Drivers of 1/5 scale cars need a servo strong enough to steer heavy front wheels, and hobbyists want the same unit as a robot joint. We need a large digital RC servo: it takes ordinary servo pulses, turns its output to the commanded angle and holds it there.

It drops into a tray opening of 66.5 × 31 mm, which has a notch for the lead, 10 mm wide and 8 mm deep, in one short side. It hangs on four 6 mm rubber mounts on a 75 × 17 mm pattern. Horns have 15 teeth, 7.9 mm over the tips and 6.6 mm at the roots, and are held by an M3 screw. The lead ends in a JR three-way plug, rated at 3 A lasting. Supply is 6.0 to 7.4 V. Cars shake it and raise dust.

We make small geared drives, 30,000 of this one a year. Housing tools must open straight, without side cores. Assembly is by hand, with bench presses.

| Target | Value |
|---|---|
| Stall torque at 7.4 V | 6.1 N m (62 kg cm), for 2 s |
| Lasting torque, in 25 °C air | 1.5 N m; 6.2 kg on a 24 mm horn |
| No-load speed at 7.4 V | 461°/s |
| Working travel | 90° each way |
| Travel if the signal fails | never past 110° each way |
| Free play at the horn | 1° at most |
| Lasting current | 3 A at most |
| Depth below the mounting face | 45 mm at most |
| Height above it, with spline | 26 mm at most |
| Mass | 225 g at most |
| Factory cost | €20 at most |

# The design

### What the horn asks for

461°/s is 8.05 rad/s. A brushed motor peaks at half its speed and half its torque, so the output must give 6.1 × 8.05 / 4 = 12 W. At an assumed gear efficiency of 0.7, the motor must make 17.5 W.

Stall on a 24 mm horn pulls sideways with 6.1 / 0.024 = 254 N. This side load sizes the output's bearings. The lasting load, 1.5 N m, sizes the cooling.

### Choices that set the layout

| Question | Chosen | Alternative, and why it loses |
|---|---|---|
| Motor | Brushed, size 370 | Brushless needs a third half-bridge and rotor sensing; both add cost, under a €20 limit |
| Number of stages | Four spur stages | Three need 6.06:1 each; a 14-tooth, module 0.5 pinion then wants an 85-tooth wheel, 43 mm across, in a 30 mm housing |
| Shaft lines | Three, with gears stacked | Each gear on its own line in one row: 63 mm of centres plus the output wheel's and motor's radii is 88 mm |
| Output support | Two ball bearings | Plain bushes at friction 0.15 lose about 0.7 N m at stall on a short horn; only 0.3 is spare |
| Middle of the housing | Aluminium extrusion | Nylon insulates the motor; milling from solid starts with a 160 g block for a piece of about 40 g |
| Angle sensor | Potentiometer | A magnet and sensor chip cost more |

The motor stands upright at x = 15.2 mm from the middle shaft, with the output at x = −17.5. The second gear turns above the motor on the motor's line. The first and third share the middle pin.

### From 41 mN m to 6.1 N m

| Stage | Teeth | Module | Centres, mm |
|---|---|---|---|
| 1 | 17 : 84 | 0.3 | 15.2 |
| 2 | 15 : 61 | 0.4 | 15.2 |
| 3 | 14 : 62 | 0.4 | 15.2 |
| 4 | 20 : 50 | 0.5 | 17.5 |

The ratio is 222.5:1. The motor alone stalls at 12 A and 47 mN m. Behind the resistance of lead and bridge it gets 10.6 A and makes 41 mN m. That gives 0.041 × 222.5 × 0.7 = 6.4 N m. Speed is 17,100 rpm / 222.5 = 461°/s.

The last mesh carries 6.1 / 0.0125 = 488 N on about 4 mm of common face. Root stress is near 488 / (4 × 0.5 × 0.32) = 760 MPa, so these gears are case-hardened. The first mesh carries only 16 N, or 16 / (1.2 × 0.3 × 0.3) = 150 MPa at the brass root. Half-hard C360 yields near 310 MPa, so it holds; wear is to be tested.

Each gear's teeth are cut 0.035 mm thin, because the shafts stand in moulded parts whose centres scatter. The four backlashes add up to about 0.5° at the output.

### Keeping three shafts upright in nylon

The third gear is pushed the same way by both its meshes, with nearly 700 N in all. Its pin is 3 mm; I estimate 550 MPa of bending at stall. A 2.5 mm pin would see 1.7 times that. The pin stands still in two brass bushes, which spread its load in the nylon.

The output's bearings sit 9.7 mm apart between their middles. The lower one, 8 × 16 × 4, lies inside the output wheel on a post of the deck. The upper one, 8 × 12 × 3.5, is in the top cover. The last mesh puts about 400 N on the lower and 120 N on the upper. Eight crush ribs centre the cover on the deck, and with it the upper ends of all three shafts.

### Stopping at the ends

If the signal fails, the motor could wind the sensor past its range. A hardened 2.5 mm pin in the output wheel, at 10 mm radius, meets a buttressed rib of the cover at 100° each way. At stall the force is 6.1 / 0.010 = 610 N, or about 80 MPa on the nylon. At full speed the rotor, 18 g within 8.5 mm radius, brings about 1 J more. At 610 N that takes 1.6 mm of give, which the rib lacks: a cushion must be drawn, and the rib worked out for warm nylon.

### Getting the heat out

At lasting torque the motor takes a quarter of its stall current, 2.7 A, and its winding makes 2.7² × 0.62 = 4.5 W cold. A C-shaped cradle in the extrusion surrounds the can with 0.05 mm of gap, so the outer walls become the radiator. I estimate a winding at 110 °C in 25 °C air.

The controller chops the current at 11 A. It cuts back after 2 s of stall, or at 80 °C by the motor's tab.

### Reading the angle without lost motion

The potentiometer hangs under the deck on the output's axis. Its flatted shaft passes up through the bearing post into an acetal insert in the output gear. The slot is 0.1 mm narrower than the flats, so its walls spring onto them and leave no play.

### Pieces, materials and processes

| Piece | Material | Process | What it asks of the shape |
|---|---|---|---|
| Top cover, gear deck, bottom cover | PA6-GF30 | injection moulding | 0.6° draft, all openings along the pull |
| Middle case | 6063-T6 | extruded, sawn, milled, anodised | one constant section |
| Motor pinion | brass | turned, hobbed | plain bore |
| First wheel | 42CrMo4, tempered | turned, hobbed | thin disc, not quenched once cut |
| Other gears | 16MnCr5 | turned, hobbed, hardened, ground | pinions hobbed through, then pressed into wheels |
| Bushes | brass | turned, knurled | chamfered ends |
| Drive insert | acetal | injection moulding | straight slot |
| Grommet | NBR | rubber moulding | loose core for the lead |
| Label | PET film | die cutting | flat |
| Board | FR4 | etched, reflowed | tongue under the grommet |

Motor, potentiometer, bearings, pins, screws and plug are bought. In aluminium, the three moulded pieces would roughly double from an estimated 29 g to 58 g and take the servo past 225 g.

### Lead and sensor wires

The three 1.4 mm cores pass through a grommet squeezed in a notch of the case. Its inner flange also presses the board onto its ledges. The sensor's wires have a slack loop, so the board can be drawn out once it is unsoldered from the motor.

### Building on the deck, and opening it again

1. Press one bush and both gear pins into the deck, and the other two bushes into the top cover. Screw potentiometer and motor beneath the deck.
2. Run sealing compound round the deck's lower rim and slide on the middle case. Fit the grommet, and solder the board to the motor's tabs.
3. Place the first and second gears. Mesh the third gear sideways with the output gear, under its upper bearing, and lower both together.
4. Grease, run compound round the outer half of the top cover's rim, close the cover and drive its two screws. The first wheel turns 0.6 mm inside that wall, so the film must be thin.
5. Run compound round the bottom cover's rim, fit the cover, which goes on either way round, and drive the four long screws.
6. Calibrate neutral and both ends of travel, and stick on the label.

The top cover has its own screws into the deck, so the electronics can be reached with the gearbox still closed. The compound never sets, so each joint opens again. It is free of silicone, whose vapour would foul the motor's brushes.

### Check against the brief

| Target | Verdict |
|---|---|
| Stall torque | 6.4 N m calculated; efficiency to be tested |
| Lasting torque | to be tested; 110 °C winding is an estimate, and the tab must stay below its 80 °C cut-back |
| Speed | 461°/s calculated without the drag of the upper bearing's seals, no margin; just short with it, so the ratio must drop by about 1%; to be tested |
| Travel | 90° each way: met, with the stop at 100°. The 110° limit isn't shown: running into the stop at full speed hits harder, needs the cushion and is to be tested |
| Free play | about 0.5° from the teeth at nominal centres; to be tested with pin play and wear |
| Lasting current | 2.7 A calculated; rests on the assumed efficiency, to be tested |
| Depth | met: 40.8 mm of 45 |
| Height | met: 23.6 mm of 26 |
| Tray opening | met: body 65.8 × 30 mm in 66.5 × 31; the grommet stands 5.7 mm out, into the 8 mm notch |
| Mass | met: 200 g of 225 |
| Cost | not costed, which must be done before release; brushed motor, potentiometer, extrusion and plain two-part moulds serve it |
| Mounts, horn, plug | sizes met: 6 mm holes on 75 × 17 mm; 15 teeth, 7.9 and 6.6 mm, M3; JR three-way |
| Supply, pulses | planned for 6.0 to 7.4 V and servo pulses; board to be tested |
| Shaking, dust | to be tested; the motor screws have a locking patch |

Weak spots, all still open:

- **Upper bearing.** In a stall on a 24 mm horn it can see 254 × 16.7 / 9.7 + 120 = 560 N, twice its static rating of 270 N. At lasting torque it sees about 140 N. One rated above 560 N must replace it; 2.4 mm of height is left for that.
- **Lower bearing.** With the horn pulled the other way it sees 254 × 7 / 9.7 + 400 = 583 N, right at its rating of 590 N. Steering shocks have to be worked out on top, and a stronger bearing drawn if they exceed it.
- **Sealing.** Bare spigots and a bearing with metal shields would let fine dust in. So sealing compound fills the three case joints, and the upper bearing has rubber seals. Their drag comes off a speed that has no margin and has to be measured; an assumed 0.01 N m would take 0.01 / 6.4 = 0.2%, or under 1°/s. Even that falls short of 461°/s, so the ratio must drop by about 1%. Water can still creep in past the screw heads, so the servo isn't for wading.
- **Spline.** The straight 90° flanks must be tried with the horns.
- **Stall.** It is borne for seconds only; the case has no vents.

design.py (build123d, millimetres) builds the pieces and their assembly, and ends with product, the parts list, where each made piece names the folder of its shop programs. Its other words: bodies: what moves as one, the first standing still; joins: how the copies of a body hold; joints: a tree, each at 0 in the pose drawn; couples: gears, screws, belts and cables; cables: drawn only; order: each copy with the way it comes from, and how far; show: about six seconds of the product at work; yearly: how many are made in a year; spec: the ratings, loads, sizes and flows of such a product; drives: what moves each axis; tools: tool points with their payload. Part 1 of 2:

FILE: design.py
"""Giant-scale digital servo, 62 kg cm at 7.4 V: brushed motor, four spur stages, potentiometer feedback."""

import math
from functools import cache

from build123d import *


# ---- Housing stack, from the floor up
LENGTH, WIDTH, HEIGHT, CORNER_R = 65.8, 30, 57.4, 1
BOTTOM_H, CASE_H, DECK_H = 5.5, 30, 5
SEAM = BOTTOM_H + CASE_H + DECK_H  # the deck's top face: zero for deck, top cover and gears
DRAFT = 0.6
LEAD_IN = 0.3
WALL, INSIDE_R = 1.8, 0.6  # deck and bottom cover
RIM, REBATE, REBATE_R, SPIGOT_PLAY = 0.8, 1, 1.5, 0.1  # spigot joint at both ends of the middle case
OUTPUT_X, MOTOR_X = -17.5, 15.2  # shaft lines, from the middle shaft

# ---- Screws
CASE_SCREW_X, CASE_SCREW_Y, CASE_SCREW_D, CASE_SCREW_L, CASE_SCREW_Z = 29.1, 11.2, 2.5, 45, 3.5
CASE_SCREW_HOLE, CASE_SCREW_PILOT, CASE_SCREW_BORE, CORNER_BOSS_R = 2.7, 2, 5.2, 2.8
POST_D, CHANNEL_D = 4.5, 4.7  # hollow posts in the case's corner channels
TOP_SCREW_X, TOP_SCREW_Y, TOP_SCREW_Z, TOP_SCREW_BORE = -8.5, 11.8, 15.2, 4.2
SMALL_SCREW_D, SMALL_SCREW_HOLE, SMALL_SCREW_PILOT, TOP_SCREW_L = 2, 2.4, 1.6, 21

# ---- Top cover, heights from the seam
ROOF = HEIGHT - SEAM
GABLE_FRONT, GABLE_PEAK, GABLE_REAR = 11.8, 16.7, 9.2
BLOCK_W, BLOCK_DRAFT, BLOCK_FRONT, BLOCK_REAR, FRONT_RAMP, REAR_RAMP = 25.2, 3, -24, 21, 33, 41
EDGE_R = 0.4
RING_D, RING_H, RING_R, SPLINE_HOLE = 13.2, 0.4, 0.3, 8.6
EAR_SPAN, EAR_Z, EAR_T, EAR_R, EAR_BLEND, SLOT_R = 82.4, 0.3, 4, 0.8, 2.5, 0.4
MOUNT_X, MOUNT_Y, MOUNT_D, MOUNT_SLOT = 75, 17, 6, 3.4  # giant-scale servo pattern, for rubber mounts
GUSSET_L, GUSSET_H, GUSSET_T = 4.8, 3, 1.5
LABEL_X, LABEL_L, LABEL_W, LABEL_T, LABEL_R = 5.4, 20.4, 16.4, 0.2, 1.5
COVER_WALL, ROOF_WALL = 1.5, 2
STOP_ANGLE, STOP_CUP_R, STOP_RIB_T, STOP_BUTTRESS_W = 100, 1.4, 3, 3.6  # the stop pin seats in a buttressed rib 10 degrees past each end of travel

# ---- Gear deck, heights from the seam
PLATE_T, LIP_H, LIP_T, DECK_POST_L = 2, 1.5, 1.2, 5
CRUSH_R, CRUSH_GRIP, CRUSH_X, CRUSH_Y = 0.6, 0.03, 27.5, 5  # eight crush ribs on the lip centre the top cover without play
PAD_D, PAD_H = 10, 0.2
DIMPLE_Y, DIMPLE_D, DIMPLE_H = 9, 3.6, 0.3
HOOD_D, HOOD_H, HOOD_CEILING, PIN_BOSS_D = 9.4, 3.5, 2.2, 5.4
SHOULDER_D = 9

# ---- Middle case
CASE_SIDE, CASE_END, CASE_EDGE = 2.5, 1.8, 0.2  # walls
CRADLE_D, CRADLE_WALL, CRADLE_MOUTH = 24.5, 2.4, 38  # the mouth is half the opening, in degrees

# ---- Bottom cover
FLOOR_T, BOTTOM_POST_L = 1.5, 3
RELIEF_L, RELIEF_W, RELIEF_H, RELIEF_R = 7.1, 6.5, 1.7, 2.5
LEDGE_X, LEDGE_Y, LEDGE_L, LEDGE_T = 20, 3, 2.2, 1.2  # ledges under the board, alike at both ends: the cover fits either way round

# ---- Gears: module, teeth, profile shift
MOTOR_PINION, FIRST_WHEEL = (0.3, 17, 0.17), (0.3, 84, 0)
FIRST_PINION, SECOND_WHEEL = (0.4, 15, 0.3), (0.4, 61, -0.3)
SECOND_PINION, THIRD_WHEEL = (0.4, 14, 0.3), (0.4, 62, -0.3)
THIRD_PINION, OUTPUT_WHEEL = (0.5, 20, 0), (0.5, 50, 0)
PRESSURE_ANGLE, BACKLASH = 20, 0.035  # the backlash comes off each gear's teeth; it leaves room for the scatter of the moulded centres
GEAR_ROOM = 0.3  # between tooth tips and the housing

# ---- Gear stack: underside above the seam, and width
END_PLAY, TOP_PLAY, GEAR_EDGE, ROOT_R = 0.05, 0.1, 0.15, 0.5  # with all play taken up and the gears tilted, 0.2 stays between wheels that overlap
MOTOR_PINION_Z, MOTOR_PINION_W = -1.9, 3.7
FIRST_Z, FIRST_WHEEL_W, FIRST_PINION_W = 0.4, 1.2, 3.8
SECOND_Z, SECOND_WHEEL_W = 2.2, 1.5
SECOND_PINION_W = 7.1  # it reaches past the third wheel, so that the resultant of its two tooth forces lies inside its bore
DRUM_D, DRUM_H, DRUM_BORE, DRUM_WEB = 16.5, 6, 12, 2.1
THIRD_WHEEL_W, THIRD_PINION_W, HUB_D, HUB_H = 2.8, 7.5, 5, 0.2
OUTPUT_Z, OUTPUT_WHEEL_W = 2.2, 6.3
SMALL_BORE, LARGE_BORE = 5.5, 10  # a pinion's teeth are turned down to a stub that is pressed into this bore of its wheel
SMALL_STUB, LARGE_STUB = SMALL_BORE + 0.03, LARGE_BORE + 0.04
SECOND_PINION_Z = SECOND_Z + DRUM_H - DRUM_WEB
GEAR_TOP = FIRST_Z + FIRST_PINION_W + END_PLAY + THIRD_PINION_W
BOSS_Z = GEAR_TOP + HUB_H + 2 * TOP_PLAY  # underside of the top cover's bosses and of the upper bearing

# ---- Standing pins and their bushes
RUN = 0.03  # the play comes off the pins
SHAFT_D, SHAFT_L = 3, 18  # the middle pin, for first and third gear: 550 MPa of bending at stall, with no shoulder and no turning under load
PIN_D, PIN_L, PIN_Z = 2, 12.5, 3.1
PIN_KNURL_L, KNURL = 2.5, 0.02  # a knurl is drawn plain, this proud of its hole
BUSH_D, BUSH_L, PIN_BUSH_L, BUSH_GRIP, BUSH_BOSS_D = 5, 3, 2.5, 0.06, 8.4  # the bushes are knurled, and drawn plain

# ---- Output bearings: bore, inner ring's outside, outer ring's bore, outside, width
BEARING_BORE, BEARING_D, BEARING_W, LOWER_D, LOWER_W = 8, 12, 3.5, 16, 4
UPPER_RINGS = (BEARING_BORE, 9.2, 10.8, BEARING_D, BEARING_W)  # MR128
LOWER_RINGS = (BEARING_BORE, 10.2, 13.8, LOWER_D, LOWER_W)  # 688, open
RING_RELIEF_D, LOWER_RELIEF_D, RING_RELIEF_H = 10.6, 13.6, 0.3
GEAR_SEAT_D, SHAFT_SEAT_D = LOWER_D - 0.01, BEARING_BORE + 0.005  # the rings that turn are pressed on: N7 and k5
COVER_SEAT_D, DECK_SEAT_D = BEARING_D + 0.02, BEARING_BORE - 0.02  # the rings that stand are pushed into place
BEARING_FLOAT = 0.05  # over the upper bearing: less than the potentiometer's end play, so that the bearings take a pull on the horn

# ---- Output shaft
SPLINE_TEETH, SPLINE_D, SPLINE_ROOT_D = 15, 7.9, 6.6  # 15-tooth horn spline of giant-scale servos
SPLINE_PROUD, SPLINE_L, SPLINE_EDGE = 7, 7, 0.6
GROOVE_ANGLE, GROOVE_DEPTH, GROOVE_RUN_OUT = 90, (SPLINE_D - SPLINE_ROOT_D) / 2, 2  # straight flanks: a tooth is 0.4 thick at its tip, and half the pitch at 7.4 across
OUTPUT_L = ROOF + SPLINE_PROUD - OUTPUT_Z
NECK_D, NECK_TOP, SEAT_L = 9, BOSS_Z - OUTPUT_Z, 3.8
HORN_THREAD, HORN_DRILL, HORN_THREAD_L, HORN_DRILL_L = 3, 2.5, 8, 10  # M3 horn screw
STOP_PIN_R, STOP_PIN_D, STOP_PIN_L, STOP_PIN_DEPTH, STOP_PIN_RIDGE = 10, 2.5, 8, 4.5, 0.04  # grooved pin, drawn plain over its ridges
INSERT_L, INSERT_W, INSERT_H, INSERT_EDGE, INSERT_Z = 6.5, 4.5, 3, 0.3, LOWER_W + RING_RELIEF_H  # keyed by its oblong shape
JAW_T, JAW_L, FLATS_GRIP = 0.8, 4.5, 0.1  # the insert's two free walls spring on the potentiometer's flats by more than both scatter: no lost motion, and they slide under 30 N
TRAVEL = 90

# ---- Motor, size 370
MOTOR_D, MOTOR_L, MOTOR_Z, MOTOR_BOSS_D, MOTOR_BOSS_H, MOTOR_SHAFT_D = 24.4, 30.8, -3.7, 6.4, 1.5, 2
MOTOR_HOLES, MOTOR_THREAD_L = 17, 2  # its end wall takes 2 mm of screw at most
MOTOR_SCREW_D, MOTOR_SCREW_L, MOTOR_SCREW_Z = 3, 4, -1.5
MOTOR_SCREW_HOLE, MOTOR_SCREW_BORE = 3.4, 6
TAB_Y, TAB_W, TAB_T, TAB_L = 9, 2, 0.5, 3
VOLTS, STALL_AMPS = 7.4, 12  # at the motor's own tabs

# ---- Potentiometer, 11 mm square
POT_W, POT_H, POT_PILOT_D, POT_PILOT_H, POT_SHAFT_D, POT_FLATS = 11, 4.5, 6, 1.2, 3, 2
POT_Z, POT_CLAMP = -3.4, 0.2  # its seat; the screws' bosses end short, so that the heads bear on its back
POT_SCREW_Y, POT_SCREW_L, POT_SCREW_HEAD, POT_BOSS_L, POT_BOSS_W = 7.6, 5, 6.4, 5, 4.5
POT_TAB_X, POT_TAB_PITCH, POT_TAB_L = 5, 2.5, 3

# ---- Board, in the product's frame
BOARD_Z, BOARD_T, BOARD_W, BOARD_FRONT, BOARD_REAR = 4.2, 1.2, 24.6, -30.6, 23.5
TONGUE_W, TONGUE_L, BOARD_BOSS_HOLE, TAB_HOLE, WIRE_HOLE = 12.6, 6.9, 7, 2.3, 1
LEAD_PAD_X, LEAD_PAD_PITCH = -25.4, 3
SENSOR_PAD_X, SENSOR_PAD_Y = (-13, -16, -19), 9.2
SENSOR_LOOP_R, SENSOR_LOOP_Z = 7.5, 24.5

# ---- Grommet, lead and plug
LEAD_Z, CORE_D, SENSOR_WIRE_D = 7.3, 1.4, 1
NOTCH_W, NOTCH_H = 6, 2 * (LEAD_Z - BOTTOM_H)
FLANGE_W, FLANGE_H, FLANGE_T = 7.4, 4.8, 1.7
INNER_FLANGE_W, INNER_FLANGE_H, INNER_FLANGE_T = 8.4, 4.4, 1.6  # it presses the board's tongue onto its ledges
WAIST_SQUEEZE, LEAD_SQUEEZE = 0.4, 0.2  # together a fifth of the rubber: the lead's strain relief
NOSE_W, NOSE_H, NOSE_L = 5.8, 3, 4
PLUG_L, PLUG_W, PLUG_H, PLUG_PITCH = 14, 7.8, 2.7, 2.54  # JR servo plug
PLUG_NOSE, PLUG_YAW, PLUG_TILT = (-90.8, 11.2), 12, 13
LEAD_BEND = [  # the middle core from the grommet to the coil, and the way to the signal core
    ((-43.6, -0.3, 9), (0, -3, 2)), ((-48.5, -2, 11.2), (2, -2, 3)), ((-51.6, -5.8, 11.2), (4, 0, 3)), ((-51.6, -10.5, 9), (3, 0, 2)),
    ((-49.2, -12.8, 5), (3, 0, 2)), ((-46.4, -10.5, 1.7), (3, 0, 2)), ((-45.4, -5, 1.5), (3, 0, 1)), ((-46.6, 0.5, 4.6), (3, 0, 1)), ((-50.4, 2, 11), (3, 0, 1)),
]
LEAD_COIL = [  # top, front, bottom and back of each turn
    (-56.2, -3.5, 16.2), (-61.2, -11.8, 11.5), (-63.7, -6, 0.9), (-64.2, 4, 7),
    (-67.8, -2.6, 19), (-69.4, -11.4, 12.5), (-72.2, -4.1, 0.9), (-71.8, 4.7, 7.8),
    (-73.8, -0.1, 17.5), (-75.7, -8.2, 12.4), (-78.8, -0.1, 2), (-80.2, 7.8, 9),
    (-81.8, 0.9, 19.2), (-84.2, -7.2, 14),
]

ON_BASE = (Align.CENTER, Align.CENTER, Align.MIN)
HANGING = (Align.CENTER, Align.CENTER, Align.MAX)
SIDES = (1, -1)
CORNERS = [(a * CASE_SCREW_X, b * CASE_SCREW_Y) for a in SIDES for b in SIDES]
TOP_SCREWS = [(TOP_SCREW_X, side * TOP_SCREW_Y) for side in SIDES]
MOTOR_SCREWS = [(MOTOR_X, side * MOTOR_HOLES / 2) for side in SIDES]
POT_SCREWS = [(OUTPUT_X, side * POT_SCREW_Y) for side in SIDES]
DECK_BUSH_Z, COVER_BUSH_Z = FIRST_Z - END_PLAY - BUSH_L, GEAR_TOP + HUB_H + TOP_PLAY
PIN_BOSS_H, PIN_BUSH_Z = SECOND_PINION_Z - END_PLAY, SECOND_PINION_Z + SECOND_PINION_W + TOP_PLAY
STOP_PIN_Z = OUTPUT_Z + OUTPUT_WHEEL_W - STOP_PIN_DEPTH


def level(z):
    return Plane.XY.offset(z)


def rise(run, angle):
    return run * math.tan(math.radians(angle))


def tip_d(gear):
    module, teeth, shift = gear
    return module * (teeth + 2 + 2 * shift)


def outline(z, inset=0.0, radius=CORNER_R):
    """The housing's plan at height z, drawn in all round."""
    with BuildSketch(level(z)) as plan:
        RectangleRounded(LENGTH - 2 * inset, WIDTH - 2 * inset, radius)
    return plan.sketch


def discs(z, d, places):
    with BuildSketch(level(z)) as plan:
        with Locations(*places):
            Circle(d / 2)
    return plan.sketch


def corner_blocks(z, length, width, radius, inset=None):
    """Four blocks that reach in from the corners by length and width; with an inset they end inside the wall."""
    with BuildSketch(level(z)) as plan:
        with GridLocations(LENGTH, WIDTH, 2, 2):
            RectangleRounded(2 * length, 2 * width, radius)
        if inset:
            RectangleRounded(LENGTH - 2 * inset, WIDTH - 2 * inset, REBATE_R, mode=Mode.INTERSECT)
    return plan.sketch


def screw_corners(z, inset=None):
    return corner_blocks(z, LENGTH / 2 - CASE_SCREW_X + CORNER_BOSS_R, WIDTH / 2 - CASE_SCREW_Y + CORNER_BOSS_R, CORNER_BOSS_R, inset)


def bore(z, sizes, places, way=1):
    """A stepped hole at each place: sizes are (radius, depth) from the mouth at z; it runs up, or down with way = -1."""
    with BuildPart() as hole:
        with BuildSketch(Plane.XZ):
            Polygon((0, 0), *[(r, way * depth) for r, depth in sizes], (0, way * sizes[-1][1]), align=None)
        revolve(axis=Axis.Z)
    return [hole.part.moved(Location((x, y, z))) for x, y in places]


def led_in(d, depth, edge=LEAD_IN):
    return [(d / 2 + edge, 0), (d / 2, edge), (d / 2, depth)]


def cored(d, depth, edge=LEAD_IN):
    """A deep moulded hole: it has its size at half its depth, and widens toward its mouth."""
    draft = rise(depth / 2, DRAFT)
    return [(d / 2 + draft + edge, 0), (d / 2 + draft, edge), (d / 2 - draft, depth)]


def half_section(*points):
    """A turned piece's section, as (radius, z); a third number rounds that corner."""
    with BuildSketch(Plane.XZ) as section:
        Polygon(*[p[:2] for p in points], align=None)
        for r, z, radius in (p for p in points if len(p) == 3):
            fillet(section.vertices().sort_by_distance((r, z, 0))[0], radius)
    return section.sketch


def root_d(gear):
    return tip_d(gear) - 4.5 * gear[0]


def tooth_gap(gear):
    """The gap between two involute teeth, on +x."""
    module, teeth, shift = gear
    angle = math.radians(PRESSURE_ANGLE)
    pitch_r = module * teeth / 2
    base_r, root_r, end_r = pitch_r * math.cos(angle), root_d(gear) / 2, tip_d(gear) / 2 + 0.1 * module
    foot_r = root_r + 0.25 * module
    thickness = module * (math.pi / 2 + 2 * shift * math.tan(angle)) - BACKLASH
    involute = lambda a: math.tan(a) - a
    half_gap = lambda r: math.pi / teeth - thickness / (2 * pitch_r) - involute(angle) + involute(math.acos(min(base_r / r, 1)))
    at = lambda r, side: (r * math.cos(half_gap(r)), side * r * math.sin(half_gap(r)))
    with BuildSketch() as gap:
        with BuildLine():
            for side in SIDES:
                ThreePointArc(at(foot_r, side), at((foot_r + end_r) / 2, side), at(end_r, side))
            ThreePointArc(at(foot_r, 1), (root_r, 0), at(foot_r, -1))
            Polyline(at(end_r, 1), (end_r + 0.1 * module, 0), at(end_r, -1))
        make_face()
    return gap.sketch


def tooth_gaps(z, gear):
    """All gaps of a gear, at height z; a tooth points along +x."""
    with BuildSketch(level(z)) as gaps:
        with PolarLocations(0, gear[1], start_angle=180 / gear[1]):
            add(tooth_gap(gear))
    return gaps.sketch


# ================================================================ Housing


def gabled(drop, inset, radius):
    """The top cover's body under its gabled roof."""
    end = LENGTH / 2
    with BuildPart() as body:
        extrude(outline(0, inset, radius), ROOF, taper=DRAFT)
        with BuildSketch(Plane.XZ):
            Polygon((-end, GABLE_FRONT - drop), (TOP_SCREW_X, GABLE_PEAK - drop), (end, GABLE_REAR - drop), (end, ROOF + 1), (-end, ROOF + 1), align=None)
        extrude(amount=WIDTH, both=True, mode=Mode.SUBTRACT)
        eaves = [e for e in body.edges() if e.bounding_box().min.Z > 1 and abs(e.center().X - TOP_SCREW_X) > 1]
        fillet(eaves, INSIDE_R if drop else EDGE_R)
    return body.part


def raised_block(drop):
    """The flat-topped block on the roof, with a ramp at each end."""
    top, foot = ROOF - drop, GABLE_REAR - 1 - drop
    front, rear = BLOCK_FRONT + rise(drop, FRONT_RAMP / 2), BLOCK_REAR - rise(drop, REAR_RAMP / 2)
    toe = LENGTH / 2 - 0.6 - drop
    with BuildPart() as block:
        with BuildSketch(Plane.XZ):
            Polygon((-toe, foot), (rear + rise(top - foot, 90 - REAR_RAMP), foot), (rear, top), (front, top), (-toe, top - rise(front + toe, FRONT_RAMP)), align=None)
        extrude(amount=WIDTH, both=True)
        with BuildSketch(Plane.YZ):
            with Locations((0, foot)):
                Trapezoid(BLOCK_W - 2 * drop + 2 * rise(top - foot, BLOCK_DRAFT), top - foot + 1, 90 - BLOCK_DRAFT, align=(Align.CENTER, Align.MIN))
        extrude(amount=LENGTH, both=True, mode=Mode.INTERSECT)
        fillet([e for e in block.edges() if e.bounding_box().max.Z > top - 0.01], INSIDE_R if drop else EDGE_R)
    return block.part


def ears():
    with BuildPart() as both:
        with BuildSketch() as plan:
            RectangleRounded(EAR_SPAN, WIDTH, EAR_R)
        extrude(amount=EAR_Z + EAR_T + EAR_BLEND, taper=DRAFT)
        split(bisect_by=level(EAR_Z))
        with BuildSketch(Plane.XZ):  # their upper faces sweep up into the cover's ends
            with Locations((LENGTH / 2 - CORNER_R - 0.2, EAR_Z + EAR_T)):
                RectangleRounded(ROOF, ROOF, EAR_BLEND, align=(Align.MIN, Align.MIN))
            mirror(about=Plane.YZ)
        extrude(amount=WIDTH, both=True, mode=Mode.SUBTRACT)
        with BuildSketch(level(EAR_Z)) as slots:
            with GridLocations(MOUNT_X, MOUNT_Y, 2, 2):
                Circle(MOUNT_D / 2)
            with GridLocations(EAR_SPAN, MOUNT_Y, 2, 2):
                Rectangle(EAR_SPAN - MOUNT_X, MOUNT_SLOT)
            fillet([v for v in slots.vertices() if MOUNT_X / 2 < abs(v.X) < (MOUNT_X + MOUNT_D) / 2 - 0.1], SLOT_R)
        extrude(amount=EAR_T, taper=-DRAFT, mode=Mode.SUBTRACT)
        with BuildSketch(Plane.XZ):
            root = LENGTH / 2 - 1
            Polygon((root, EAR_T), (root + 1 + GUSSET_L, EAR_T), (root + 1 + GUSSET_L, EAR_Z + EAR_T), (root, EAR_Z + EAR_T + GUSSET_H * (1 + 1 / GUSSET_L)), align=None)
            mirror(about=Plane.YZ)
        extrude(amount=GUSSET_T / 2, both=True)
    return both.part


def gear_room():
    """The hollow of the top cover, less its bosses and ribs."""
    with BuildPart() as room:
        add([gabled(ROOF_WALL, COVER_WALL, REBATE_R), raised_block(ROOF_WALL)])
        track_r, track_h = STOP_PIN_R + STOP_PIN_D / 2 + GEAR_ROOM, STOP_PIN_Z + STOP_PIN_L + GEAR_ROOM
        add(bore(0, [(track_r, 0), (track_r, track_h - rise(0.6, FRONT_RAMP)), (track_r - 0.6, track_h)], [(OUTPUT_X, 0)]))  # the stop pin's way under the ramp
        extrude(screw_corners(LIP_H), ROOF, taper=-DRAFT, mode=Mode.SUBTRACT)
        extrude(discs(BOSS_Z, BEARING_D + 2 * WALL, [(OUTPUT_X, 0)]), ROOF, taper=-DRAFT, mode=Mode.SUBTRACT)
        for x, z in ((0, COVER_BUSH_Z), (MOTOR_X, PIN_BUSH_Z)):
            extrude(discs(z + TOP_PLAY, BUSH_BOSS_D, [(x, 0)]), ROOF, taper=-DRAFT, mode=Mode.SUBTRACT)
        with BuildSketch(level(PIN_BUSH_Z + GEAR_ROOM)):  # ribs that tie the three seats to each other and to the sides
            with Locations(((OUTPUT_X + MOTOR_X) / 2, 0)):
                Rectangle(MOTOR_X - OUTPUT_X, LIP_T)
            with Locations((0, 0), (MOTOR_X, 0)):
                Rectangle(LIP_T, WIDTH)
        extrude(amount=ROOF, taper=-DRAFT, mode=Mode.SUBTRACT)
        with BuildSketch(level(BOSS_Z)):  # bosses of the top screws
            with Locations((TOP_SCREW_X, WIDTH / 2), (TOP_SCREW_X, -WIDTH / 2)):
                SlotCenterToCenter(WIDTH - 2 * TOP_SCREW_Y, TOP_SCREW_BORE + 2, rotation=90)
        extrude(amount=ROOF, taper=-DRAFT, mode=Mode.SUBTRACT)
        with BuildSketch():  # half columns that carry them down to the deck, between the wheels
            with Locations((TOP_SCREW_X, WIDTH / 2), (TOP_SCREW_X, -WIDTH / 2)):
                Rectangle(TOP_SCREW_BORE, WIDTH - 2 * TOP_SCREW_Y)
        extrude(amount=BOSS_Z + 1, taper=-DRAFT, mode=Mode.SUBTRACT)
        stop_x, stop_y = OUTPUT_X - STOP_PIN_R * math.cos(math.radians(STOP_ANGLE)), STOP_PIN_R * math.sin(math.radians(STOP_ANGLE))
        face_x, ahead = stop_x + 0.5, (Align.MIN, Align.CENTER)
        with BuildSketch(level(OUTPUT_Z + OUTPUT_WHEEL_W + GEAR_ROOM)):  # stop ribs, cupped for the pin and buttressed against the top screws' bosses
            with Locations(*[(face_x, side * WIDTH / 2) for side in SIDES]):
                Rectangle(STOP_RIB_T, WIDTH - BEARING_D - 1, align=ahead)
            with Locations(*[(face_x, side * (stop_y + 0.4)) for side in SIDES]):
                Rectangle(TOP_SCREW_X - 1.8 - face_x, STOP_BUTTRESS_W, align=ahead)
            with Locations(*[(stop_x, side * stop_y) for side in SIDES]):
                Circle(STOP_CUP_R, mode=Mode.SUBTRACT)
        extrude(amount=ROOF, taper=-DRAFT, mode=Mode.SUBTRACT)
    return room.part


@cache
def make_top_cover():
    with BuildPart() as cover:
        add([gabled(0, 0, CORNER_R), raised_block(0), ears()])
        with BuildSketch(level(ROOF - 1)):  # ring round the spline
            with Locations((OUTPUT_X, 0)):
                Circle(RING_D / 2)
        extrude(amount=1 + RING_H)
        fillet(cover.faces().sort_by(Axis.Z)[-1].edges(), RING_R)
        with BuildSketch(level(ROOF - LABEL_T)):
            with Locations((LABEL_X, 0)):
                RectangleRounded(LABEL_L + 0.2, LABEL_W + 0.2, LABEL_R + 0.1)
        extrude(amount=LABEL_T, mode=Mode.SUBTRACT)
        add(gear_room(), mode=Mode.SUBTRACT)
        shoulder = BEARING_W + BEARING_FLOAT
        seat = led_in(COVER_SEAT_D, shoulder) + [(RING_RELIEF_D / 2, shoulder), (RING_RELIEF_D / 2, shoulder + RING_RELIEF_H)]
        add(bore(BOSS_Z, seat + [(SPLINE_HOLE / 2, shoulder + RING_RELIEF_H), (SPLINE_HOLE / 2, ROOF)], [(OUTPUT_X, 0)]), mode=Mode.SUBTRACT)
        depth, pin_end = BUSH_L - TOP_PLAY, DECK_BUSH_Z + SHAFT_L + GEAR_ROOM - BOSS_Z
        add(bore(BOSS_Z, led_in(BUSH_D, depth) + [(SHAFT_D / 2 + 0.2, depth), (SHAFT_D / 2 + 0.2, pin_end)], [(0, 0)]), mode=Mode.SUBTRACT)
        add(bore(PIN_BUSH_Z + TOP_PLAY, led_in(BUSH_D, PIN_BUSH_L - TOP_PLAY), [(MOTOR_X, 0)]), mode=Mode.SUBTRACT)
        for x, y in CORNERS:  # pilot holes, as deep as the roof allows
            add(bore(LIP_H, cored(CASE_SCREW_PILOT, (GABLE_FRONT - 1 if x < 0 else GABLE_REAR - 0.7) - LIP_H), [(x, y)]), mode=Mode.SUBTRACT)
        add(bore(0, [*cored(SMALL_SCREW_HOLE, TOP_SCREW_Z, 0.1), (TOP_SCREW_BORE / 2, TOP_SCREW_Z), (TOP_SCREW_BORE / 2, ROOF + 1)], TOP_SCREWS), mode=Mode.SUBTRACT)
    return cover.part


def pinion_room():
    """Pilot of the motor's boss, and the room under the hood; it opens toward the first wheel."""
    d = MOTOR_BOSS_D + SPIGOT_PLAY
    return bore(MOTOR_Z, led_in(d, -MOTOR_Z) + [(d / 2 - rise(HOOD_CEILING, 3), HOOD_CEILING - MOTOR_Z)], [(MOTOR_X, 0)])[0]


@cache
def make_gear_deck():
    spigot_z = -DECK_H - REBATE + SPIGOT_PLAY
    lip_inset, wheel_r = COVER_WALL + SPIGOT_PLAY, tip_d(FIRST_WHEEL) / 2 + GEAR_ROOM
    with BuildPart() as deck:
        extrude(outline(-DECK_H), DECK_H, taper=DRAFT)
        extrude(outline(-DECK_H, RIM + SPIGOT_PLAY, REBATE_R), spigot_z + DECK_H)
        extrude(outline(spigot_z, WALL), -PLATE_T - spigot_z, taper=DRAFT, mode=Mode.SUBTRACT)
        fillet(deck.edges().filter_by_position(Axis.Z, -PLATE_T - 0.01, -PLATE_T + 0.01).filter_by(lambda e: e.bounding_box().size.Z < 0.01), INSIDE_R)
        # Underside: corner posts, seat of the motor, bosses
        extrude(screw_corners(-PLATE_T, WALL - 0.4), spigot_z + PLATE_T, taper=DRAFT)
        extrude(discs(spigot_z, POST_D, CORNERS), -DECK_POST_L + REBATE - SPIGOT_PLAY, taper=DRAFT)
        with BuildSketch(level(-PLATE_T)):
            with Locations((MOTOR_X, 0)):
                Circle(HOOD_D / 2)
                Rectangle(PLATE_T, WIDTH - 2 * WALL + 0.8)
            with Locations(*MOTOR_SCREWS):
                Circle(MOTOR_SCREW_BORE / 2 + 1)
            Circle(BUSH_BOSS_D / 2)
        extrude(amount=MOTOR_Z + PLATE_T)
        with BuildSketch(level(-PLATE_T)):
            with Locations((TOP_SCREW_X, TOP_SCREW_Y - 0.1), (TOP_SCREW_X, 0.1 - TOP_SCREW_Y)):
                RectangleRounded(4.6, 4.4, 1)
        extrude(amount=spigot_z + PLATE_T, taper=DRAFT)
        with BuildSketch(level(-PLATE_T)):  # beam under the output bearing's post, and seat of the potentiometer
            with Locations((OUTPUT_X, 0)):
                Rectangle(POT_W, WIDTH - 2 * WALL + 0.8)
        extrude(amount=POT_Z + PLATE_T)
        with BuildSketch(level(POT_Z)):  # the potentiometer is clocked between its two screw bosses
            with Locations(*[(OUTPUT_X, side * (POT_W + SPIGOT_PLAY + POT_BOSS_W) / 2) for side in SIDES]):
                RectangleRounded(POT_BOSS_L, POT_BOSS_W, 1)
        extrude(amount=POT_CLAMP - POT_H, taper=DRAFT)
        # Top side: lip, corner blocks, ribs, seat of the lower bearing, hood over the motor pinion
        with BuildSketch():
            RectangleRounded(LENGTH - 2 * lip_inset, WIDTH - 2 * lip_inset, REBATE_R)
            Rectangle(LENGTH - 2 * (lip_inset + LIP_T), WIDTH - 2 * (lip_inset + LIP_T), mode=Mode.SUBTRACT)
            rib_end = TOP_SCREW_X - TOP_SCREW_BORE / 2 - 0.4
            with Locations((rib_end, 0)):
                Rectangle(CASE_SCREW_X - rib_end, WIDTH, align=(Align.MIN, Align.CENTER), mode=Mode.SUBTRACT)
            with BuildLine():
                side = WIDTH / 2 - lip_inset
                Polyline((OUTPUT_X + 3, 0), (rib_end, side), (rib_end - 3.4, side), (OUTPUT_X, 0), (rib_end - 3.4, -side), (rib_end, -side), close=True)
            make_face()
        extrude(amount=LIP_H)
        extrude(screw_corners(0, lip_inset), LIP_H)
        crush_inset = COVER_WALL - CRUSH_GRIP + CRUSH_R
        on_sides = [(x, side * (WIDTH / 2 - crush_inset)) for x in (OUTPUT_X, CRUSH_X) for side in SIDES]
        on_ends = [(end * (LENGTH / 2 - crush_inset), side * CRUSH_Y) for end in SIDES for side in SIDES]
        add(bore(0, [(CRUSH_R, 0), (CRUSH_R, LIP_H - 2 * LEAD_IN), (CRUSH_R - LEAD_IN, LIP_H)], on_sides + on_ends))
        extrude(discs(0, DIMPLE_D, [(0, DIMPLE_Y)]), -DIMPLE_H, mode=Mode.SUBTRACT)
        Cylinder(PAD_D / 2, PAD_H, align=ON_BASE)
        for x, d, height in ((OUTPUT_X, SHOULDER_D, OUTPUT_Z), (MOTOR_X, HOOD_D, HOOD_H), (MOTOR_X, PIN_BOSS_D, PIN_BOSS_H)):
            with BuildSketch():
                with Locations((x, 0)):
                    Circle(d / 2)
                Circle(wheel_r, mode=Mode.SUBTRACT)
            extrude(amount=height, taper=DRAFT)
        seat_r, seat_top = DECK_SEAT_D / 2, OUTPUT_Z + LOWER_W - 0.2
        add(bore(0, [(seat_r, 0), (seat_r, seat_top - LEAD_IN), (seat_r - LEAD_IN, seat_top)], [(OUTPUT_X, 0)]))
        # Holes
        add(pinion_room(), mode=Mode.SUBTRACT)
        add(bore(PIN_BOSS_H, led_in(PIN_D, PIN_BOSS_H - PIN_Z, 0.2), [(MOTOR_X, 0)], -1), mode=Mode.SUBTRACT)
        add(bore(PAD_H, led_in(BUSH_D, PAD_H - DECK_BUSH_Z), [(0, 0)], -1), mode=Mode.SUBTRACT)
        pilot = led_in(POT_PILOT_D + SPIGOT_PLAY, POT_PILOT_H + 0.2)
        add(bore(POT_Z, pilot + [(POT_SHAFT_D / 2 + 0.2, POT_PILOT_H + 0.2), (POT_SHAFT_D / 2 + 0.2, DECK_H + seat_top)], [(OUTPUT_X, 0)]), mode=Mode.SUBTRACT)
        add(bore(POT_Z - POT_H + POT_CLAMP, led_in(SMALL_SCREW_PILOT, POT_SCREW_L + 0.6, 0.2), POT_SCREWS), mode=Mode.SUBTRACT)
        add(bore(0, led_in(SMALL_SCREW_PILOT, -spigot_z), TOP_SCREWS, -1), mode=Mode.SUBTRACT)
        sunk = [(MOTOR_SCREW_BORE / 2, 0), (MOTOR_SCREW_BORE / 2, -MOTOR_SCREW_Z), (MOTOR_SCREW_HOLE / 2, -MOTOR_SCREW_Z), (MOTOR_SCREW_HOLE / 2, -MOTOR_Z)]
        add(bore(0, sunk, MOTOR_SCREWS, -1), mode=Mode.SUBTRACT)
        add(bore(LIP_H, cored(CASE_SCREW_HOLE + 0.1, LIP_H + DECK_H + DECK_POST_L, 0.1), CORNERS, -1), mode=Mode.SUBTRACT)
    return deck.part


def case_section(cradle_d=CRADLE_D):
    """The extruded section: a box with a channel in each corner and a C-shaped cradle for the motor."""
    reach = CRADLE_D
    with BuildSketch() as cradle:
        with Locations((MOTOR_X, 0)):
            Circle(CRADLE_D / 2 + CRADLE_WALL)
            Circle(cradle_d / 2, mode=Mode.SUBTRACT)
            Polygon((0, 0), (reach, -rise(reach, CRADLE_MOUTH)), (reach, rise(reach, CRADLE_MOUTH)), align=None, mode=Mode.SUBTRACT)
    with BuildSketch() as section:
        RectangleRounded(LENGTH, WIDTH, CORNER_R)
        Rectangle(LENGTH - 2 * CASE_END, WIDTH - 2 * CASE_SIDE, mode=Mode.SUBTRACT)
        with Locations(*CORNERS):
            Circle(CHANNEL_D / 2, mode=Mode.SUBTRACT)
        add(cradle.sketch)
        wall_y = WIDTH / 2 - CASE_SIDE
        fillet([v for v in section.vertices() if abs(abs(v.Y) - wall_y) < 0.01 and 0 < v.X < CASE_SCREW_X - CHANNEL_D], 0.4)
    return section.sketch


@cache
def make_middle_case():
    with BuildPart() as case:
        extrude(case_section(), CASE_H)
        chamfer([e for face in case.faces().filter_by(Plane.XY) for e in face.outer_wire().edges()], CASE_EDGE)
        for z in (0, CASE_H - REBATE):  # rebates for the spigots
            extrude(outline(z, RIM, REBATE_R), REBATE, mode=Mode.SUBTRACT)
        add(bore(CASE_H - REBATE, led_in(CRADLE_D, 1), [(MOTOR_X, 0)], -1), mode=Mode.SUBTRACT)
        with Locations((-LENGTH / 2, 0, 0)):  # notch for the grommet
            Box(4 * CASE_END, NOTCH_W, NOTCH_H, align=ON_BASE, mode=Mode.SUBTRACT)
    return case.part


@cache
def make_bottom_cover():
    spigot_top = BOTTOM_H + REBATE - SPIGOT_PLAY
    with BuildPart() as cover:
        extrude(outline(BOTTOM_H), -BOTTOM_H, taper=DRAFT)
        extrude(corner_blocks(RELIEF_H, RELIEF_L, RELIEF_W, RELIEF_R), -RELIEF_H, taper=-DRAFT, mode=Mode.SUBTRACT)
        fillet(cover.faces().sort_by(Axis.Z)[0].edges(), EDGE_R)
        # Spigot, hollow, screw corners and ledges for the board
        extrude(outline(BOTTOM_H, RIM + SPIGOT_PLAY, REBATE_R), spigot_top - BOTTOM_H)
        extrude(outline(spigot_top, WALL), BOTTOM_H - spigot_top, mode=Mode.SUBTRACT)
        with BuildSketch(level(BOTTOM_H)):
            RectangleRounded(LENGTH - 2 * WALL, WIDTH - 2 * WALL, CORNER_R)
            with GridLocations(LENGTH, WIDTH, 2, 2):
                RectangleRounded(2 * (RELIEF_L + FLOOR_T), 2 * (RELIEF_W + FLOOR_T), RELIEF_R + FLOOR_T, mode=Mode.SUBTRACT)
        extrude(amount=FLOOR_T - BOTTOM_H, taper=DRAFT, mode=Mode.SUBTRACT)
        fillet(cover.faces().filter_by(Plane.XY).sort_by(Axis.Z)[1].edges(), INSIDE_R)
        extrude(screw_corners(BOTTOM_H, WALL - 0.4), spigot_top - BOTTOM_H)
        extrude(discs(spigot_top, POST_D, CORNERS), BOTTOM_H + BOTTOM_POST_L - spigot_top, taper=DRAFT)
        with BuildSketch(level(FLOOR_T)):
            with GridLocations(2 * LEDGE_X, WIDTH - 2 * WALL - LEDGE_L + 0.5, 2, 2):
                Rectangle(LEDGE_T, LEDGE_L + 0.5)
            with GridLocations(LENGTH - 2 * WALL - LEDGE_L + 0.5, 2 * LEDGE_Y, 2, 2):
                Rectangle(LEDGE_L + 0.5, LEDGE_T)
        extrude(amount=BOARD_Z - FLOOR_T, taper=DRAFT)
        with Locations(*[(end * LENGTH / 2, 0, BOTTOM_H) for end in SIDES]):  # the grommet's waist lies on the rim, at either end
            Box(4 * WALL, NOTCH_W + SPIGOT_PLAY, REBATE, align=ON_BASE, mode=Mode.SUBTRACT)
        seat = CASE_SCREW_Z - RELIEF_H
        sunk = [(CASE_SCREW_BORE / 2, 0), (CASE_SCREW_BORE / 2, seat), (CASE_SCREW_HOLE / 2, seat), (CASE_SCREW_HOLE / 2, BOTTOM_H + BOTTOM_POST_L)]
        add(bore(RELIEF_H, sunk, CORNERS), mode=Mode.SUBTRACT)
    return cover.part


def make_label():
    with BuildPart() as label:
        with BuildSketch():
            RectangleRounded(LABEL_L, LABEL_W, LABEL_R)
        extrude(amount=LABEL_T)
    return label.part


@cache
def make_grommet():
    """Its origin lies on the lead's axis, in the case's outer face; the lead leaves toward -x."""
    with BuildPart() as grommet:
        for x, length, width, height, radius in (
            (-FLANGE_T - NOSE_L, NOSE_L, NOSE_W, NOSE_H, 0.8),
            (-FLANGE_T, FLANGE_T, FLANGE_W, FLANGE_H, 0.5),
            (0, CASE_END, NOTCH_W + WAIST_SQUEEZE, NOTCH_H + WAIST_SQUEEZE, 0.2),  # waist
            (CASE_END, INNER_FLANGE_T, INNER_FLANGE_W, INNER_FLANGE_H, 0.5),  # inner flange
        ):
            with BuildSketch(Plane.YZ.offset(x)):
                RectangleRounded(width, height, radius)
            extrude(amount=length)
        with BuildSketch(Plane.YZ):
            SlotOverall(3 * CORE_D - LEAD_SQUEEZE, CORE_D - LEAD_SQUEEZE)
        extrude(amount=NOSE_L + 2 * FLANGE_T, both=True, mode=Mode.SUBTRACT)
    return grommet.part


# ================================================================ Gear train


def ring_section(bore_d, length, *outside, edge=LEAD_IN):
    """A section with a chamfered bore; outside runs from z = 0 up to the length."""
    r = bore_d / 2
    return half_section((r, edge), (r + edge, 0), *outside, (r + edge, length), (r, length - edge))


def rim(d, z0, z1, edge=GEAR_EDGE):
    return [(d / 2 - edge, z0), (d / 2, z0 + edge), (d / 2, z1 - edge), (d / 2 - edge, z1)]


def stubbed(gear, stub_d, stub_l, length):
    """A pinion's outside, stub first."""
    stub_r, tip_r = stub_d / 2, tip_d(gear) / 2
    return [(stub_r - LEAD_IN / 2, 0), (stub_r, LEAD_IN), (stub_r, stub_l), (tip_r, stub_l), (tip_r, length - GEAR_EDGE), (tip_r - GEAR_EDGE, length)]


def hobbed(section, gear, z0, z1):
    with BuildPart() as piece:
        revolve(section, Axis.Z)
        extrude(tooth_gaps(z0, gear), z1 - z0, mode=Mode.SUBTRACT)
    return piece.part


def make_motor_pinion():
    section = ring_section(MOTOR_SHAFT_D, MOTOR_PINION_W, *rim(tip_d(MOTOR_PINION), 0, MOTOR_PINION_W))
    return hobbed(section, MOTOR_PINION, 0, MOTOR_PINION_W)


def make_first_wheel():
    stub_r, tip_r, top = SMALL_BORE / 2, tip_d(FIRST_WHEEL) / 2, FIRST_WHEEL_W
    section = half_section((stub_r, 0), (tip_r, 0), *rim(2 * tip_r, 0, top)[2:], (stub_r + LEAD_IN, top), (stub_r, top - LEAD_IN))
    return hobbed(section, FIRST_WHEEL, 0, FIRST_WHEEL_W)


def make_first_pinion():
    section = ring_section(SHAFT_D, FIRST_PINION_W, *stubbed(FIRST_PINION, SMALL_STUB, FIRST_WHEEL_W, FIRST_PINION_W), edge=GEAR_EDGE)
    return hobbed(section, FIRST_PINION, 0, FIRST_PINION_W)


def drum_outside():
    drum_r = DRUM_D / 2
    return [*rim(tip_d(SECOND_WHEEL), 0, SECOND_WHEEL_W), (drum_r, SECOND_WHEEL_W, ROOT_R), (drum_r, DRUM_H - LEAD_IN), (drum_r - LEAD_IN, DRUM_H)]


def drum_hollow():
    web_z = DRUM_H - DRUM_WEB
    return [*led_in(DRUM_BORE, web_z)[:2], (DRUM_BORE / 2, web_z, ROOT_R), (SMALL_BORE / 2, web_z)]


def make_second_wheel():
    """A wheel with a hollow drum that covers the deck's hood."""
    stub_r = SMALL_BORE / 2
    section = half_section(*drum_outside(), (stub_r + LEAD_IN, DRUM_H), (stub_r, DRUM_H - LEAD_IN), *reversed(drum_hollow()))
    return hobbed(section, SECOND_WHEEL, 0, SECOND_WHEEL_W)


def make_second_pinion():
    section = ring_section(PIN_D, SECOND_PINION_W, *stubbed(SECOND_PINION, SMALL_STUB, DRUM_WEB, SECOND_PINION_W), edge=GEAR_EDGE)
    return hobbed(section, SECOND_PINION, 0, SECOND_PINION_W)


def make_third_wheel():
    section = ring_section(LARGE_BORE, THIRD_WHEEL_W, *rim(tip_d(THIRD_WHEEL), 0, THIRD_WHEEL_W))
    return hobbed(section, THIRD_WHEEL, 0, THIRD_WHEEL_W)


def third_pinion_outside():
    """Thrust hub, stub and teeth."""
    pinion = stubbed(THIRD_PINION, LARGE_STUB, THIRD_WHEEL_W, THIRD_PINION_W)
    return [(HUB_D / 2 - HUB_H, 0), (HUB_D / 2, HUB_H), *((r, z + HUB_H) for r, z in pinion)]


def make_third_pinion():
    """It runs on the middle pin, stub up."""
    length = HUB_H + THIRD_PINION_W
    return hobbed(ring_section(SHAFT_D, length, *third_pinion_outside(), edge=GEAR_EDGE), THIRD_PINION, 0, length)


def output_outside():
    """Wheel, neck, seat of the upper bearing and spline."""
    seat_top, spline_r, seat_r = NECK_TOP + SEAT_L, SPLINE_D / 2, SHAFT_SEAT_D / 2
    return [
        *rim(tip_d(OUTPUT_WHEEL), 0, OUTPUT_WHEEL_W), (NECK_D / 2, OUTPUT_WHEEL_W, ROOT_R), (NECK_D / 2, NECK_TOP), (seat_r, NECK_TOP),
        (seat_r, seat_top), (spline_r, seat_top + LEAD_IN), (spline_r, OUTPUT_L - SPLINE_EDGE), (spline_r - SPLINE_EDGE, OUTPUT_L),
    ]


def output_recess():
    """Seat of the lower bearing, and relief for its inner ring."""
    return [*led_in(GEAR_SEAT_D, LOWER_W), (LOWER_RELIEF_D / 2, LOWER_W), (LOWER_RELIEF_D / 2, INSERT_Z), (0, INSERT_Z)]


def spline_groove():
    """One V groove, on +x; under the cover it runs out to a point."""
    foot, out = OUTPUT_L - SPLINE_L, GROOVE_DEPTH + 0.2
    with BuildPart() as groove:
        with BuildSketch(level(foot)) as vee:
            Polygon((SPLINE_ROOT_D / 2, 0), *[(SPLINE_ROOT_D / 2 + out, -side * rise(out, GROOVE_ANGLE / 2)) for side in SIDES], align=None)
        extrude(amount=SPLINE_L)
        way = Vector(GROOVE_DEPTH, 0, -GROOVE_RUN_OUT)
        extrude(vee.sketch, 1.2 * way.length, dir=way)
    return groove.part


def make_output_gear():
    with BuildPart() as gear:
        revolve(half_section(*reversed(output_recess()), *output_outside(), (0, OUTPUT_L)), Axis.Z)
        with BuildSketch(level(INSERT_Z)):  # pocket of the drive insert
            SlotOverall(INSERT_L, INSERT_W)
        extrude(amount=INSERT_H, mode=Mode.SUBTRACT)
        fillet(gear.faces().sort_by_distance((0, 0, INSERT_Z + INSERT_H))[0].edges(), ROOT_R)
        chamfer(gear.faces().sort_by_distance((0, INSERT_W, INSERT_Z))[0].inner_wires()[0].edges(), LEAD_IN)
        extrude(tooth_gaps(0, OUTPUT_WHEEL), OUTPUT_WHEEL_W, mode=Mode.SUBTRACT)
        with PolarLocations(0, SPLINE_TEETH):
            add(spline_groove(), mode=Mode.SUBTRACT)
        thread = led_in(HORN_THREAD, HORN_THREAD_L) + [(HORN_DRILL / 2, HORN_THREAD_L), (HORN_DRILL / 2, HORN_DRILL_L), (0.01, HORN_DRILL_L + rise(HORN_DRILL / 2, 20))]
        add(bore(OUTPUT_L, thread, [(0, 0)], -1), mode=Mode.SUBTRACT)
        add(bore(OUTPUT_WHEEL_W, led_in(STOP_PIN_D, STOP_PIN_DEPTH, 0.2), [(-STOP_PIN_R, 0)], -1), mode=Mode.SUBTRACT)
    return gear.part


def bush(bore_d, length):
    with BuildPart() as piece:
        revolve(ring_section(bore_d, length, *rim(BUSH_D + BUSH_GRIP, 0, length, LEAD_IN)), Axis.Z)
    return piece.part


def make_shaft_bush():
    return bush(SHAFT_D, BUSH_L)


def make_pin_bush():
    return bush(PIN_D, PIN_BUSH_L)


def double_d(z, d, flats):
    with BuildSketch(level(z)) as blade:
        Circle(d / 2)
        Rectangle(d + 1, flats, mode=Mode.INTERSECT)
    return blade.sketch


@cache
def make_drive_insert():
    """Takes the potentiometer's flatted shaft in the output gear, which grips only its round ends."""
    with BuildPart() as insert:
        with BuildSketch():
            SlotOverall(INSERT_L + BUSH_GRIP, INSERT_W + BUSH_GRIP)
        extrude(amount=INSERT_H)
        chamfer([e for face in insert.faces().filter_by(Plane.XY) for e in face.edges()], INSERT_EDGE)
        Box(2 * INSERT_L, POT_FLATS + 2 * JAW_T, INSERT_H, align=ON_BASE, mode=Mode.INTERSECT)
        with BuildSketch():
            SlotOverall(JAW_L, POT_FLATS - FLATS_GRIP)
        extrude(amount=INSERT_H, mode=Mode.SUBTRACT)
        chamfer(insert.faces().sort_by(Axis.Z)[0].inner_wires()[0].edges(), LEAD_IN)
    return insert.part


# ================================================================ Board


def board_corners():
    half, tongue, shoulder = BOARD_W / 2, TONGUE_W / 2, BOARD_FRONT + TONGUE_L
    side = [(BOARD_FRONT, tongue), (shoulder, tongue), (shoulder, half), (BOARD_REAR, half)]
    return [*((x, -y) for x, y in side), *reversed(side)]


def board_outline():
    with BuildSketch() as plan:
        Polygon(*board_corners(), align=None)
        fillet(plan.vertices(), 1)
    return plan.sketch


def make_control_board():
    with BuildPart() as board:
        extrude(board_outline(), BOARD_T)
        for d, places in (
            (BOARD_BOSS_HOLE, [(MOTOR_X, 0)]),
            (TAB_HOLE, [(MOTOR_X, side * TAB_Y) for side in SIDES]),
            (WIRE_HOLE, [(x, SENSOR_PAD_Y) for x in SENSOR_PAD_X]),
        ):
            extrude(discs(0, d, places), BOARD_T, mode=Mode.SUBTRACT)
    return board.part


# ================================================================ Bought parts


def make_motor_can():
    """Its origin is the middle of the mounting face."""
    with BuildPart() as can:
        Cylinder(MOTOR_D / 2, MOTOR_L, align=HANGING)
        fillet(can.edges().filter_by(GeomType.CIRCLE), 1)
        Cylinder(MOTOR_BOSS_D / 2, MOTOR_BOSS_H, align=ON_BASE)
        extrude(discs(-MOTOR_L, MOTOR_BOSS_D, [(0, 0)]), -MOTOR_BOSS_H)
        with Locations((0, TAB_Y, -MOTOR_L), (0, -TAB_Y, -MOTOR_L)):
            Box(TAB_W, TAB_T, TAB_L, align=HANGING)
        extrude(discs(-MOTOR_THREAD_L, MOTOR_D - 2, [(0, 0)]), -2, mode=Mode.SUBTRACT)  # room over the magnets
        extrude(discs(-4, 17.6, [(0, 0)]), 6 - MOTOR_L, mode=Mode.SUBTRACT)
        extrude(discs(MOTOR_BOSS_H, MOTOR_SHAFT_D + RUN, [(0, 0)]), -MOTOR_L - 2 * MOTOR_BOSS_H, mode=Mode.SUBTRACT)
        extrude(discs(0, MOTOR_SCREW_D, [(0, side * MOTOR_HOLES / 2) for side in SIDES] + [(-5, 3)]), -MOTOR_THREAD_L, mode=Mode.SUBTRACT)
    return can.part


def make_motor_rotor():
    """Commutator, armature, and the shaft with its knurled end."""
    r, top, end = MOTOR_SHAFT_D / 2, MOTOR_PINION_Z + MOTOR_PINION_W - MOTOR_Z, -MOTOR_L - MOTOR_BOSS_H + 0.3
    with BuildPart() as rotor:
        section = half_section(
            (0, end), (r, end), (r, 2.1 - MOTOR_L), (2.6, 2.1 - MOTOR_L), (2.6, -23), (8.5, -23), (8.5, -5.5), (2, -5.5), (2, -MOTOR_THREAD_L - 0.1), (r, -MOTOR_THREAD_L - 0.1),
            (r, top - MOTOR_PINION_W), (r + KNURL, top - MOTOR_PINION_W), (r + KNURL, top - LEAD_IN), (r - 0.2, top), (0, top),
        )
        revolve(section, Axis.Z)
    return rotor.part


def make_pot_body():
    """Its origin is the middle of the mounting face."""
    with BuildPart() as pot:
        with BuildSketch():
            RectangleRounded(POT_W, POT_W, 1)
        extrude(amount=-POT_H)
        Cylinder(POT_PILOT_D / 2, POT_PILOT_H, align=ON_BASE)
        with Locations(*[(POT_TAB_X, k * POT_TAB_PITCH, -POT_H) for k in (-1, 0, 1)]):
            Box(0.4, 1, POT_TAB_L, align=HANGING)
        extrude(discs(POT_PILOT_H, POT_SHAFT_D + RUN, [(0, 0)]), -POT_PILOT_H - 2, mode=Mode.SUBTRACT)
        extrude(discs(-1.5, 8.4, [(0, 0)]), -1.7, mode=Mode.SUBTRACT)
    return pot.part

def make_pot_shaft():
    """Wiper disc and flatted shaft."""
    flats_z = OUTPUT_Z + LOWER_W - POT_Z
    with BuildPart() as shaft:
        extrude(discs(-1.6, 8, [(0, 0)]), -1.5)
        extrude(discs(-1.6, POT_SHAFT_D, [(0, 0)]), 1.6 + flats_z)
        extrude(double_d(flats_z, POT_SHAFT_D, POT_FLATS), INSERT_H)
        chamfer(shaft.faces().sort_by(Axis.Z)[-1].edges(), LEAD_IN)
    return shaft.part


def race(bore_d, outside_d, width):
    with BuildPart() as ring:
        revolve(ring_section(bore_d, width, *rim(outside_d, 0, width), edge=GEAR_EDGE), Axis.Z)
    return ring.part


def make_inner_ring(rings=UPPER_RINGS):
    bore_d, inner_d, _, _, width = rings
    return race(bore_d, inner_d, width)


def make_outer_ring(rings=UPPER_RINGS):
    """With balls, cage and seals as one band, which stands back from its faces."""
    _, inner_d, outer_bore, outside_d, width = rings
    with BuildPart() as ring:
        add(race(outer_bore, outside_d, width))
        r0, r1 = inner_d / 2 + 0.03, outer_bore / 2 + 0.1
        revolve(half_section((r0, 0.3), (r1, 0.3), (r1, width - 0.3), (r0, width - 0.3)), Axis.Z)
    return ring.part


def make_lower_inner_ring():
    return make_inner_ring(LOWER_RINGS)


def make_lower_outer_ring():
    return make_outer_ring(LOWER_RINGS)


def dowel(d, length):
    with BuildPart() as pin:
        Cylinder(d / 2, length, align=ON_BASE)
        chamfer(pin.edges().filter_by(GeomType.CIRCLE), LEAD_IN)
    return pin.part


def knurled_pin(bore_d, length):
    """A standing axle for gears of that bore; its lower end is knurled."""
    with BuildPart() as pin:
        r, knurl_r = (bore_d - RUN) / 2, bore_d / 2 + KNURL
        foot = [(knurl_r - LEAD_IN, 0), (knurl_r, LEAD_IN), (knurl_r, PIN_KNURL_L - LEAD_IN), (r, PIN_KNURL_L)]
        revolve(half_section((0, 0), *foot, (r, length - LEAD_IN), (r - LEAD_IN, length), (0, length)), Axis.Z)
    return pin.part


def make_gear_pin():
    return knurled_pin(PIN_D, PIN_L)


def make_middle_pin():
    return knurled_pin(SHAFT_D, SHAFT_L)


def pan_screw(d, length, head_d, head_h, point=0.0, washer_d=0.0):
    """A cross-recessed pan head screw; the shank points to -z."""
    with BuildPart() as screw:
        Cylinder(head_d / 2, head_h, align=ON_BASE)
        fillet(screw.faces().sort_by(Axis.Z)[-1].edges(), 0.5 * head_h)
        if washer_d:
            Cylinder(washer_d / 2, 0.5, align=ON_BASE)
        tip = [(0.1 * d, -length), (d / 2, point - length)] if point else [(0.38 * d, -length), (d / 2, 0.12 * d - length)]
        revolve(half_section((0, -length), *tip, (d / 2, 0), (0, 0)), Axis.Z)
        with BuildSketch(level(head_h)):
            Rectangle(0.55 * head_d, 0.14 * head_d)
            Rectangle(0.14 * head_d, 0.55 * head_d)
        extrude(amount=-0.6 * head_h, mode=Mode.SUBTRACT)
    return screw.part


def make_plug():
    """Three-way socket housing; its origin is the middle of its nose, and the lead enters along +y."""
    with BuildPart() as plug:
        Box(PLUG_W, PLUG_L, PLUG_H, align=(Align.CENTER, Align.MAX, Align.CENTER))
        chamfer(plug.edges().filter_by(Axis.Y).group_by(Axis.Z)[0], 0.4)
        for k in (-1, 0, 1):
            with Locations((k * PLUG_PITCH, -PLUG_L, 0)):  # cavities for the crimped contacts
                Box(1.9, 4, 1.9, mode=Mode.SUBTRACT)
            with Locations((k * PLUG_PITCH, 0, 0)):  # pin entries
                Box(1, 8, 1, mode=Mode.SUBTRACT)
            with Locations((k * PLUG_PITCH, -5, PLUG_H / 2)):  # latch windows
                Box(1.6, 3, 0.8, mode=Mode.SUBTRACT)
            with Locations(*[(k * PLUG_PITCH + side * 0.8, -9, PLUG_H / 2) for side in SIDES]):  # slits beside the latches
                Box(0.3, 5, 0.8, mode=Mode.SUBTRACT)
    return plug.part


# ================================================================ Places and wiring

PLUG_PLACE = Location((*PLUG_NOSE, PLUG_H / 2 * math.cos(math.radians(PLUG_TILT)))) * Rot(0, 0, PLUG_YAW) * Rot(-PLUG_TILT, 0, 0)
BOARD_TOP = BOARD_Z + BOARD_T


def shaft_line(x, z, turn=0.0, flip=0):
    return Location((x, 0, SEAM + z), (flip, 0, turn))


def gap_toward(gear, angle):
    """The turn that brings a gap between two teeth to that direction."""
    return angle + 180 / gear[1]


def lead_core(k):
    """Core k of the flat lead (-1 ground, 0 supply, 1 signal), from its pad to its contact."""
    wall = -LENGTH / 2
    out, into_plug = Vector(-1, 0, 0), Plane(PLUG_PLACE).y_dir
    nose = Vector(wall - FLANGE_T - NOSE_L, -k * CORE_D, LEAD_Z)
    tail = (PLUG_PLACE * Pos(k * PLUG_PITCH, -PLUG_L, 0)).position
    rows = [(Vector(p), Vector(across)) for p, across in LEAD_BEND + [(p, (1, 0, 0)) for p in LEAD_COIL]]
    middles = [nose, *(p for p, _ in rows), tail]
    points = []
    for (p, across), before, after in zip(rows, middles, middles[2:]):
        along = (after - before).normalized()
        points.append(p + (across - along * across.dot(along)).normalized() * k * CORE_D)
    path = Edge.make_spline([nose, *points, tail], tangents=[out, into_plug], scale=False)
    stations = [
        (Vector(LEAD_PAD_X + 1, -k * (LEAD_PAD_PITCH - 0.5), BOARD_TOP + CORE_D / 2), out),
        (Vector(wall + CASE_END + INNER_FLANGE_T, -k * CORE_D, LEAD_Z), out),
        *((path @ (i / 64), path % (i / 64)) for i in range(65)),
        (tail + into_plug * 2, into_plug),
    ]
    return [["case", [round(v, 2) for v in p], [round(v, 3) for v in way]] for p, way in stations]


def sensor_wire(k):
    """From the potentiometer's tab k to the board, in a slack turn above the capacitor, so that the board can be drawn out."""
    tab = (OUTPUT_X + POT_TAB_X, (k - 1) * POT_TAB_PITCH, SEAM + POT_Z - POT_H - POT_TAB_L)
    z, down = SENSOR_LOOP_Z - k * POT_TAB_PITCH, (0, 0, -1)
    centre_x, radius = tab[0] - SENSOR_LOOP_R, SENSOR_LOOP_R
    stations = [
        (tab, down),
        ((tab[0] - 0.6, -radius, z), (-0.4, -1, 0)),
        ((centre_x, -radius - 4, z), (-1, 0, 0)),
        ((centre_x - radius, 0, z), (0, 1, 0)),
        ((SENSOR_PAD_X[k] - 4, SENSOR_PAD_Y, z - 1), (1, 0, -0.3)),
        ((SENSOR_PAD_X[k], SENSOR_PAD_Y, z - 6), down),
        ((SENSOR_PAD_X[k], SENSOR_PAD_Y, BOARD_TOP), down),
    ]
    return [["case", list(p), list(way)] for p, way in stations]


if __name__ == "__main__":
    shaft_bush = make_shaft_bush()
    case_screw = pan_screw(CASE_SCREW_D, CASE_SCREW_L, 4.8, 2.07, point=2)
    top_screw = pan_screw(SMALL_SCREW_D, TOP_SCREW_L, 3.8, 1.66, point=1.6)
    motor_screw = pan_screw(MOTOR_SCREW_D, MOTOR_SCREW_L, 5.6, 2.4)
    pot_screw = pan_screw(SMALL_SCREW_D, POT_SCREW_L, 3.8, 1.9, washer_d=POT_SCREW_HEAD)
    head_down = (180, 0, 0)
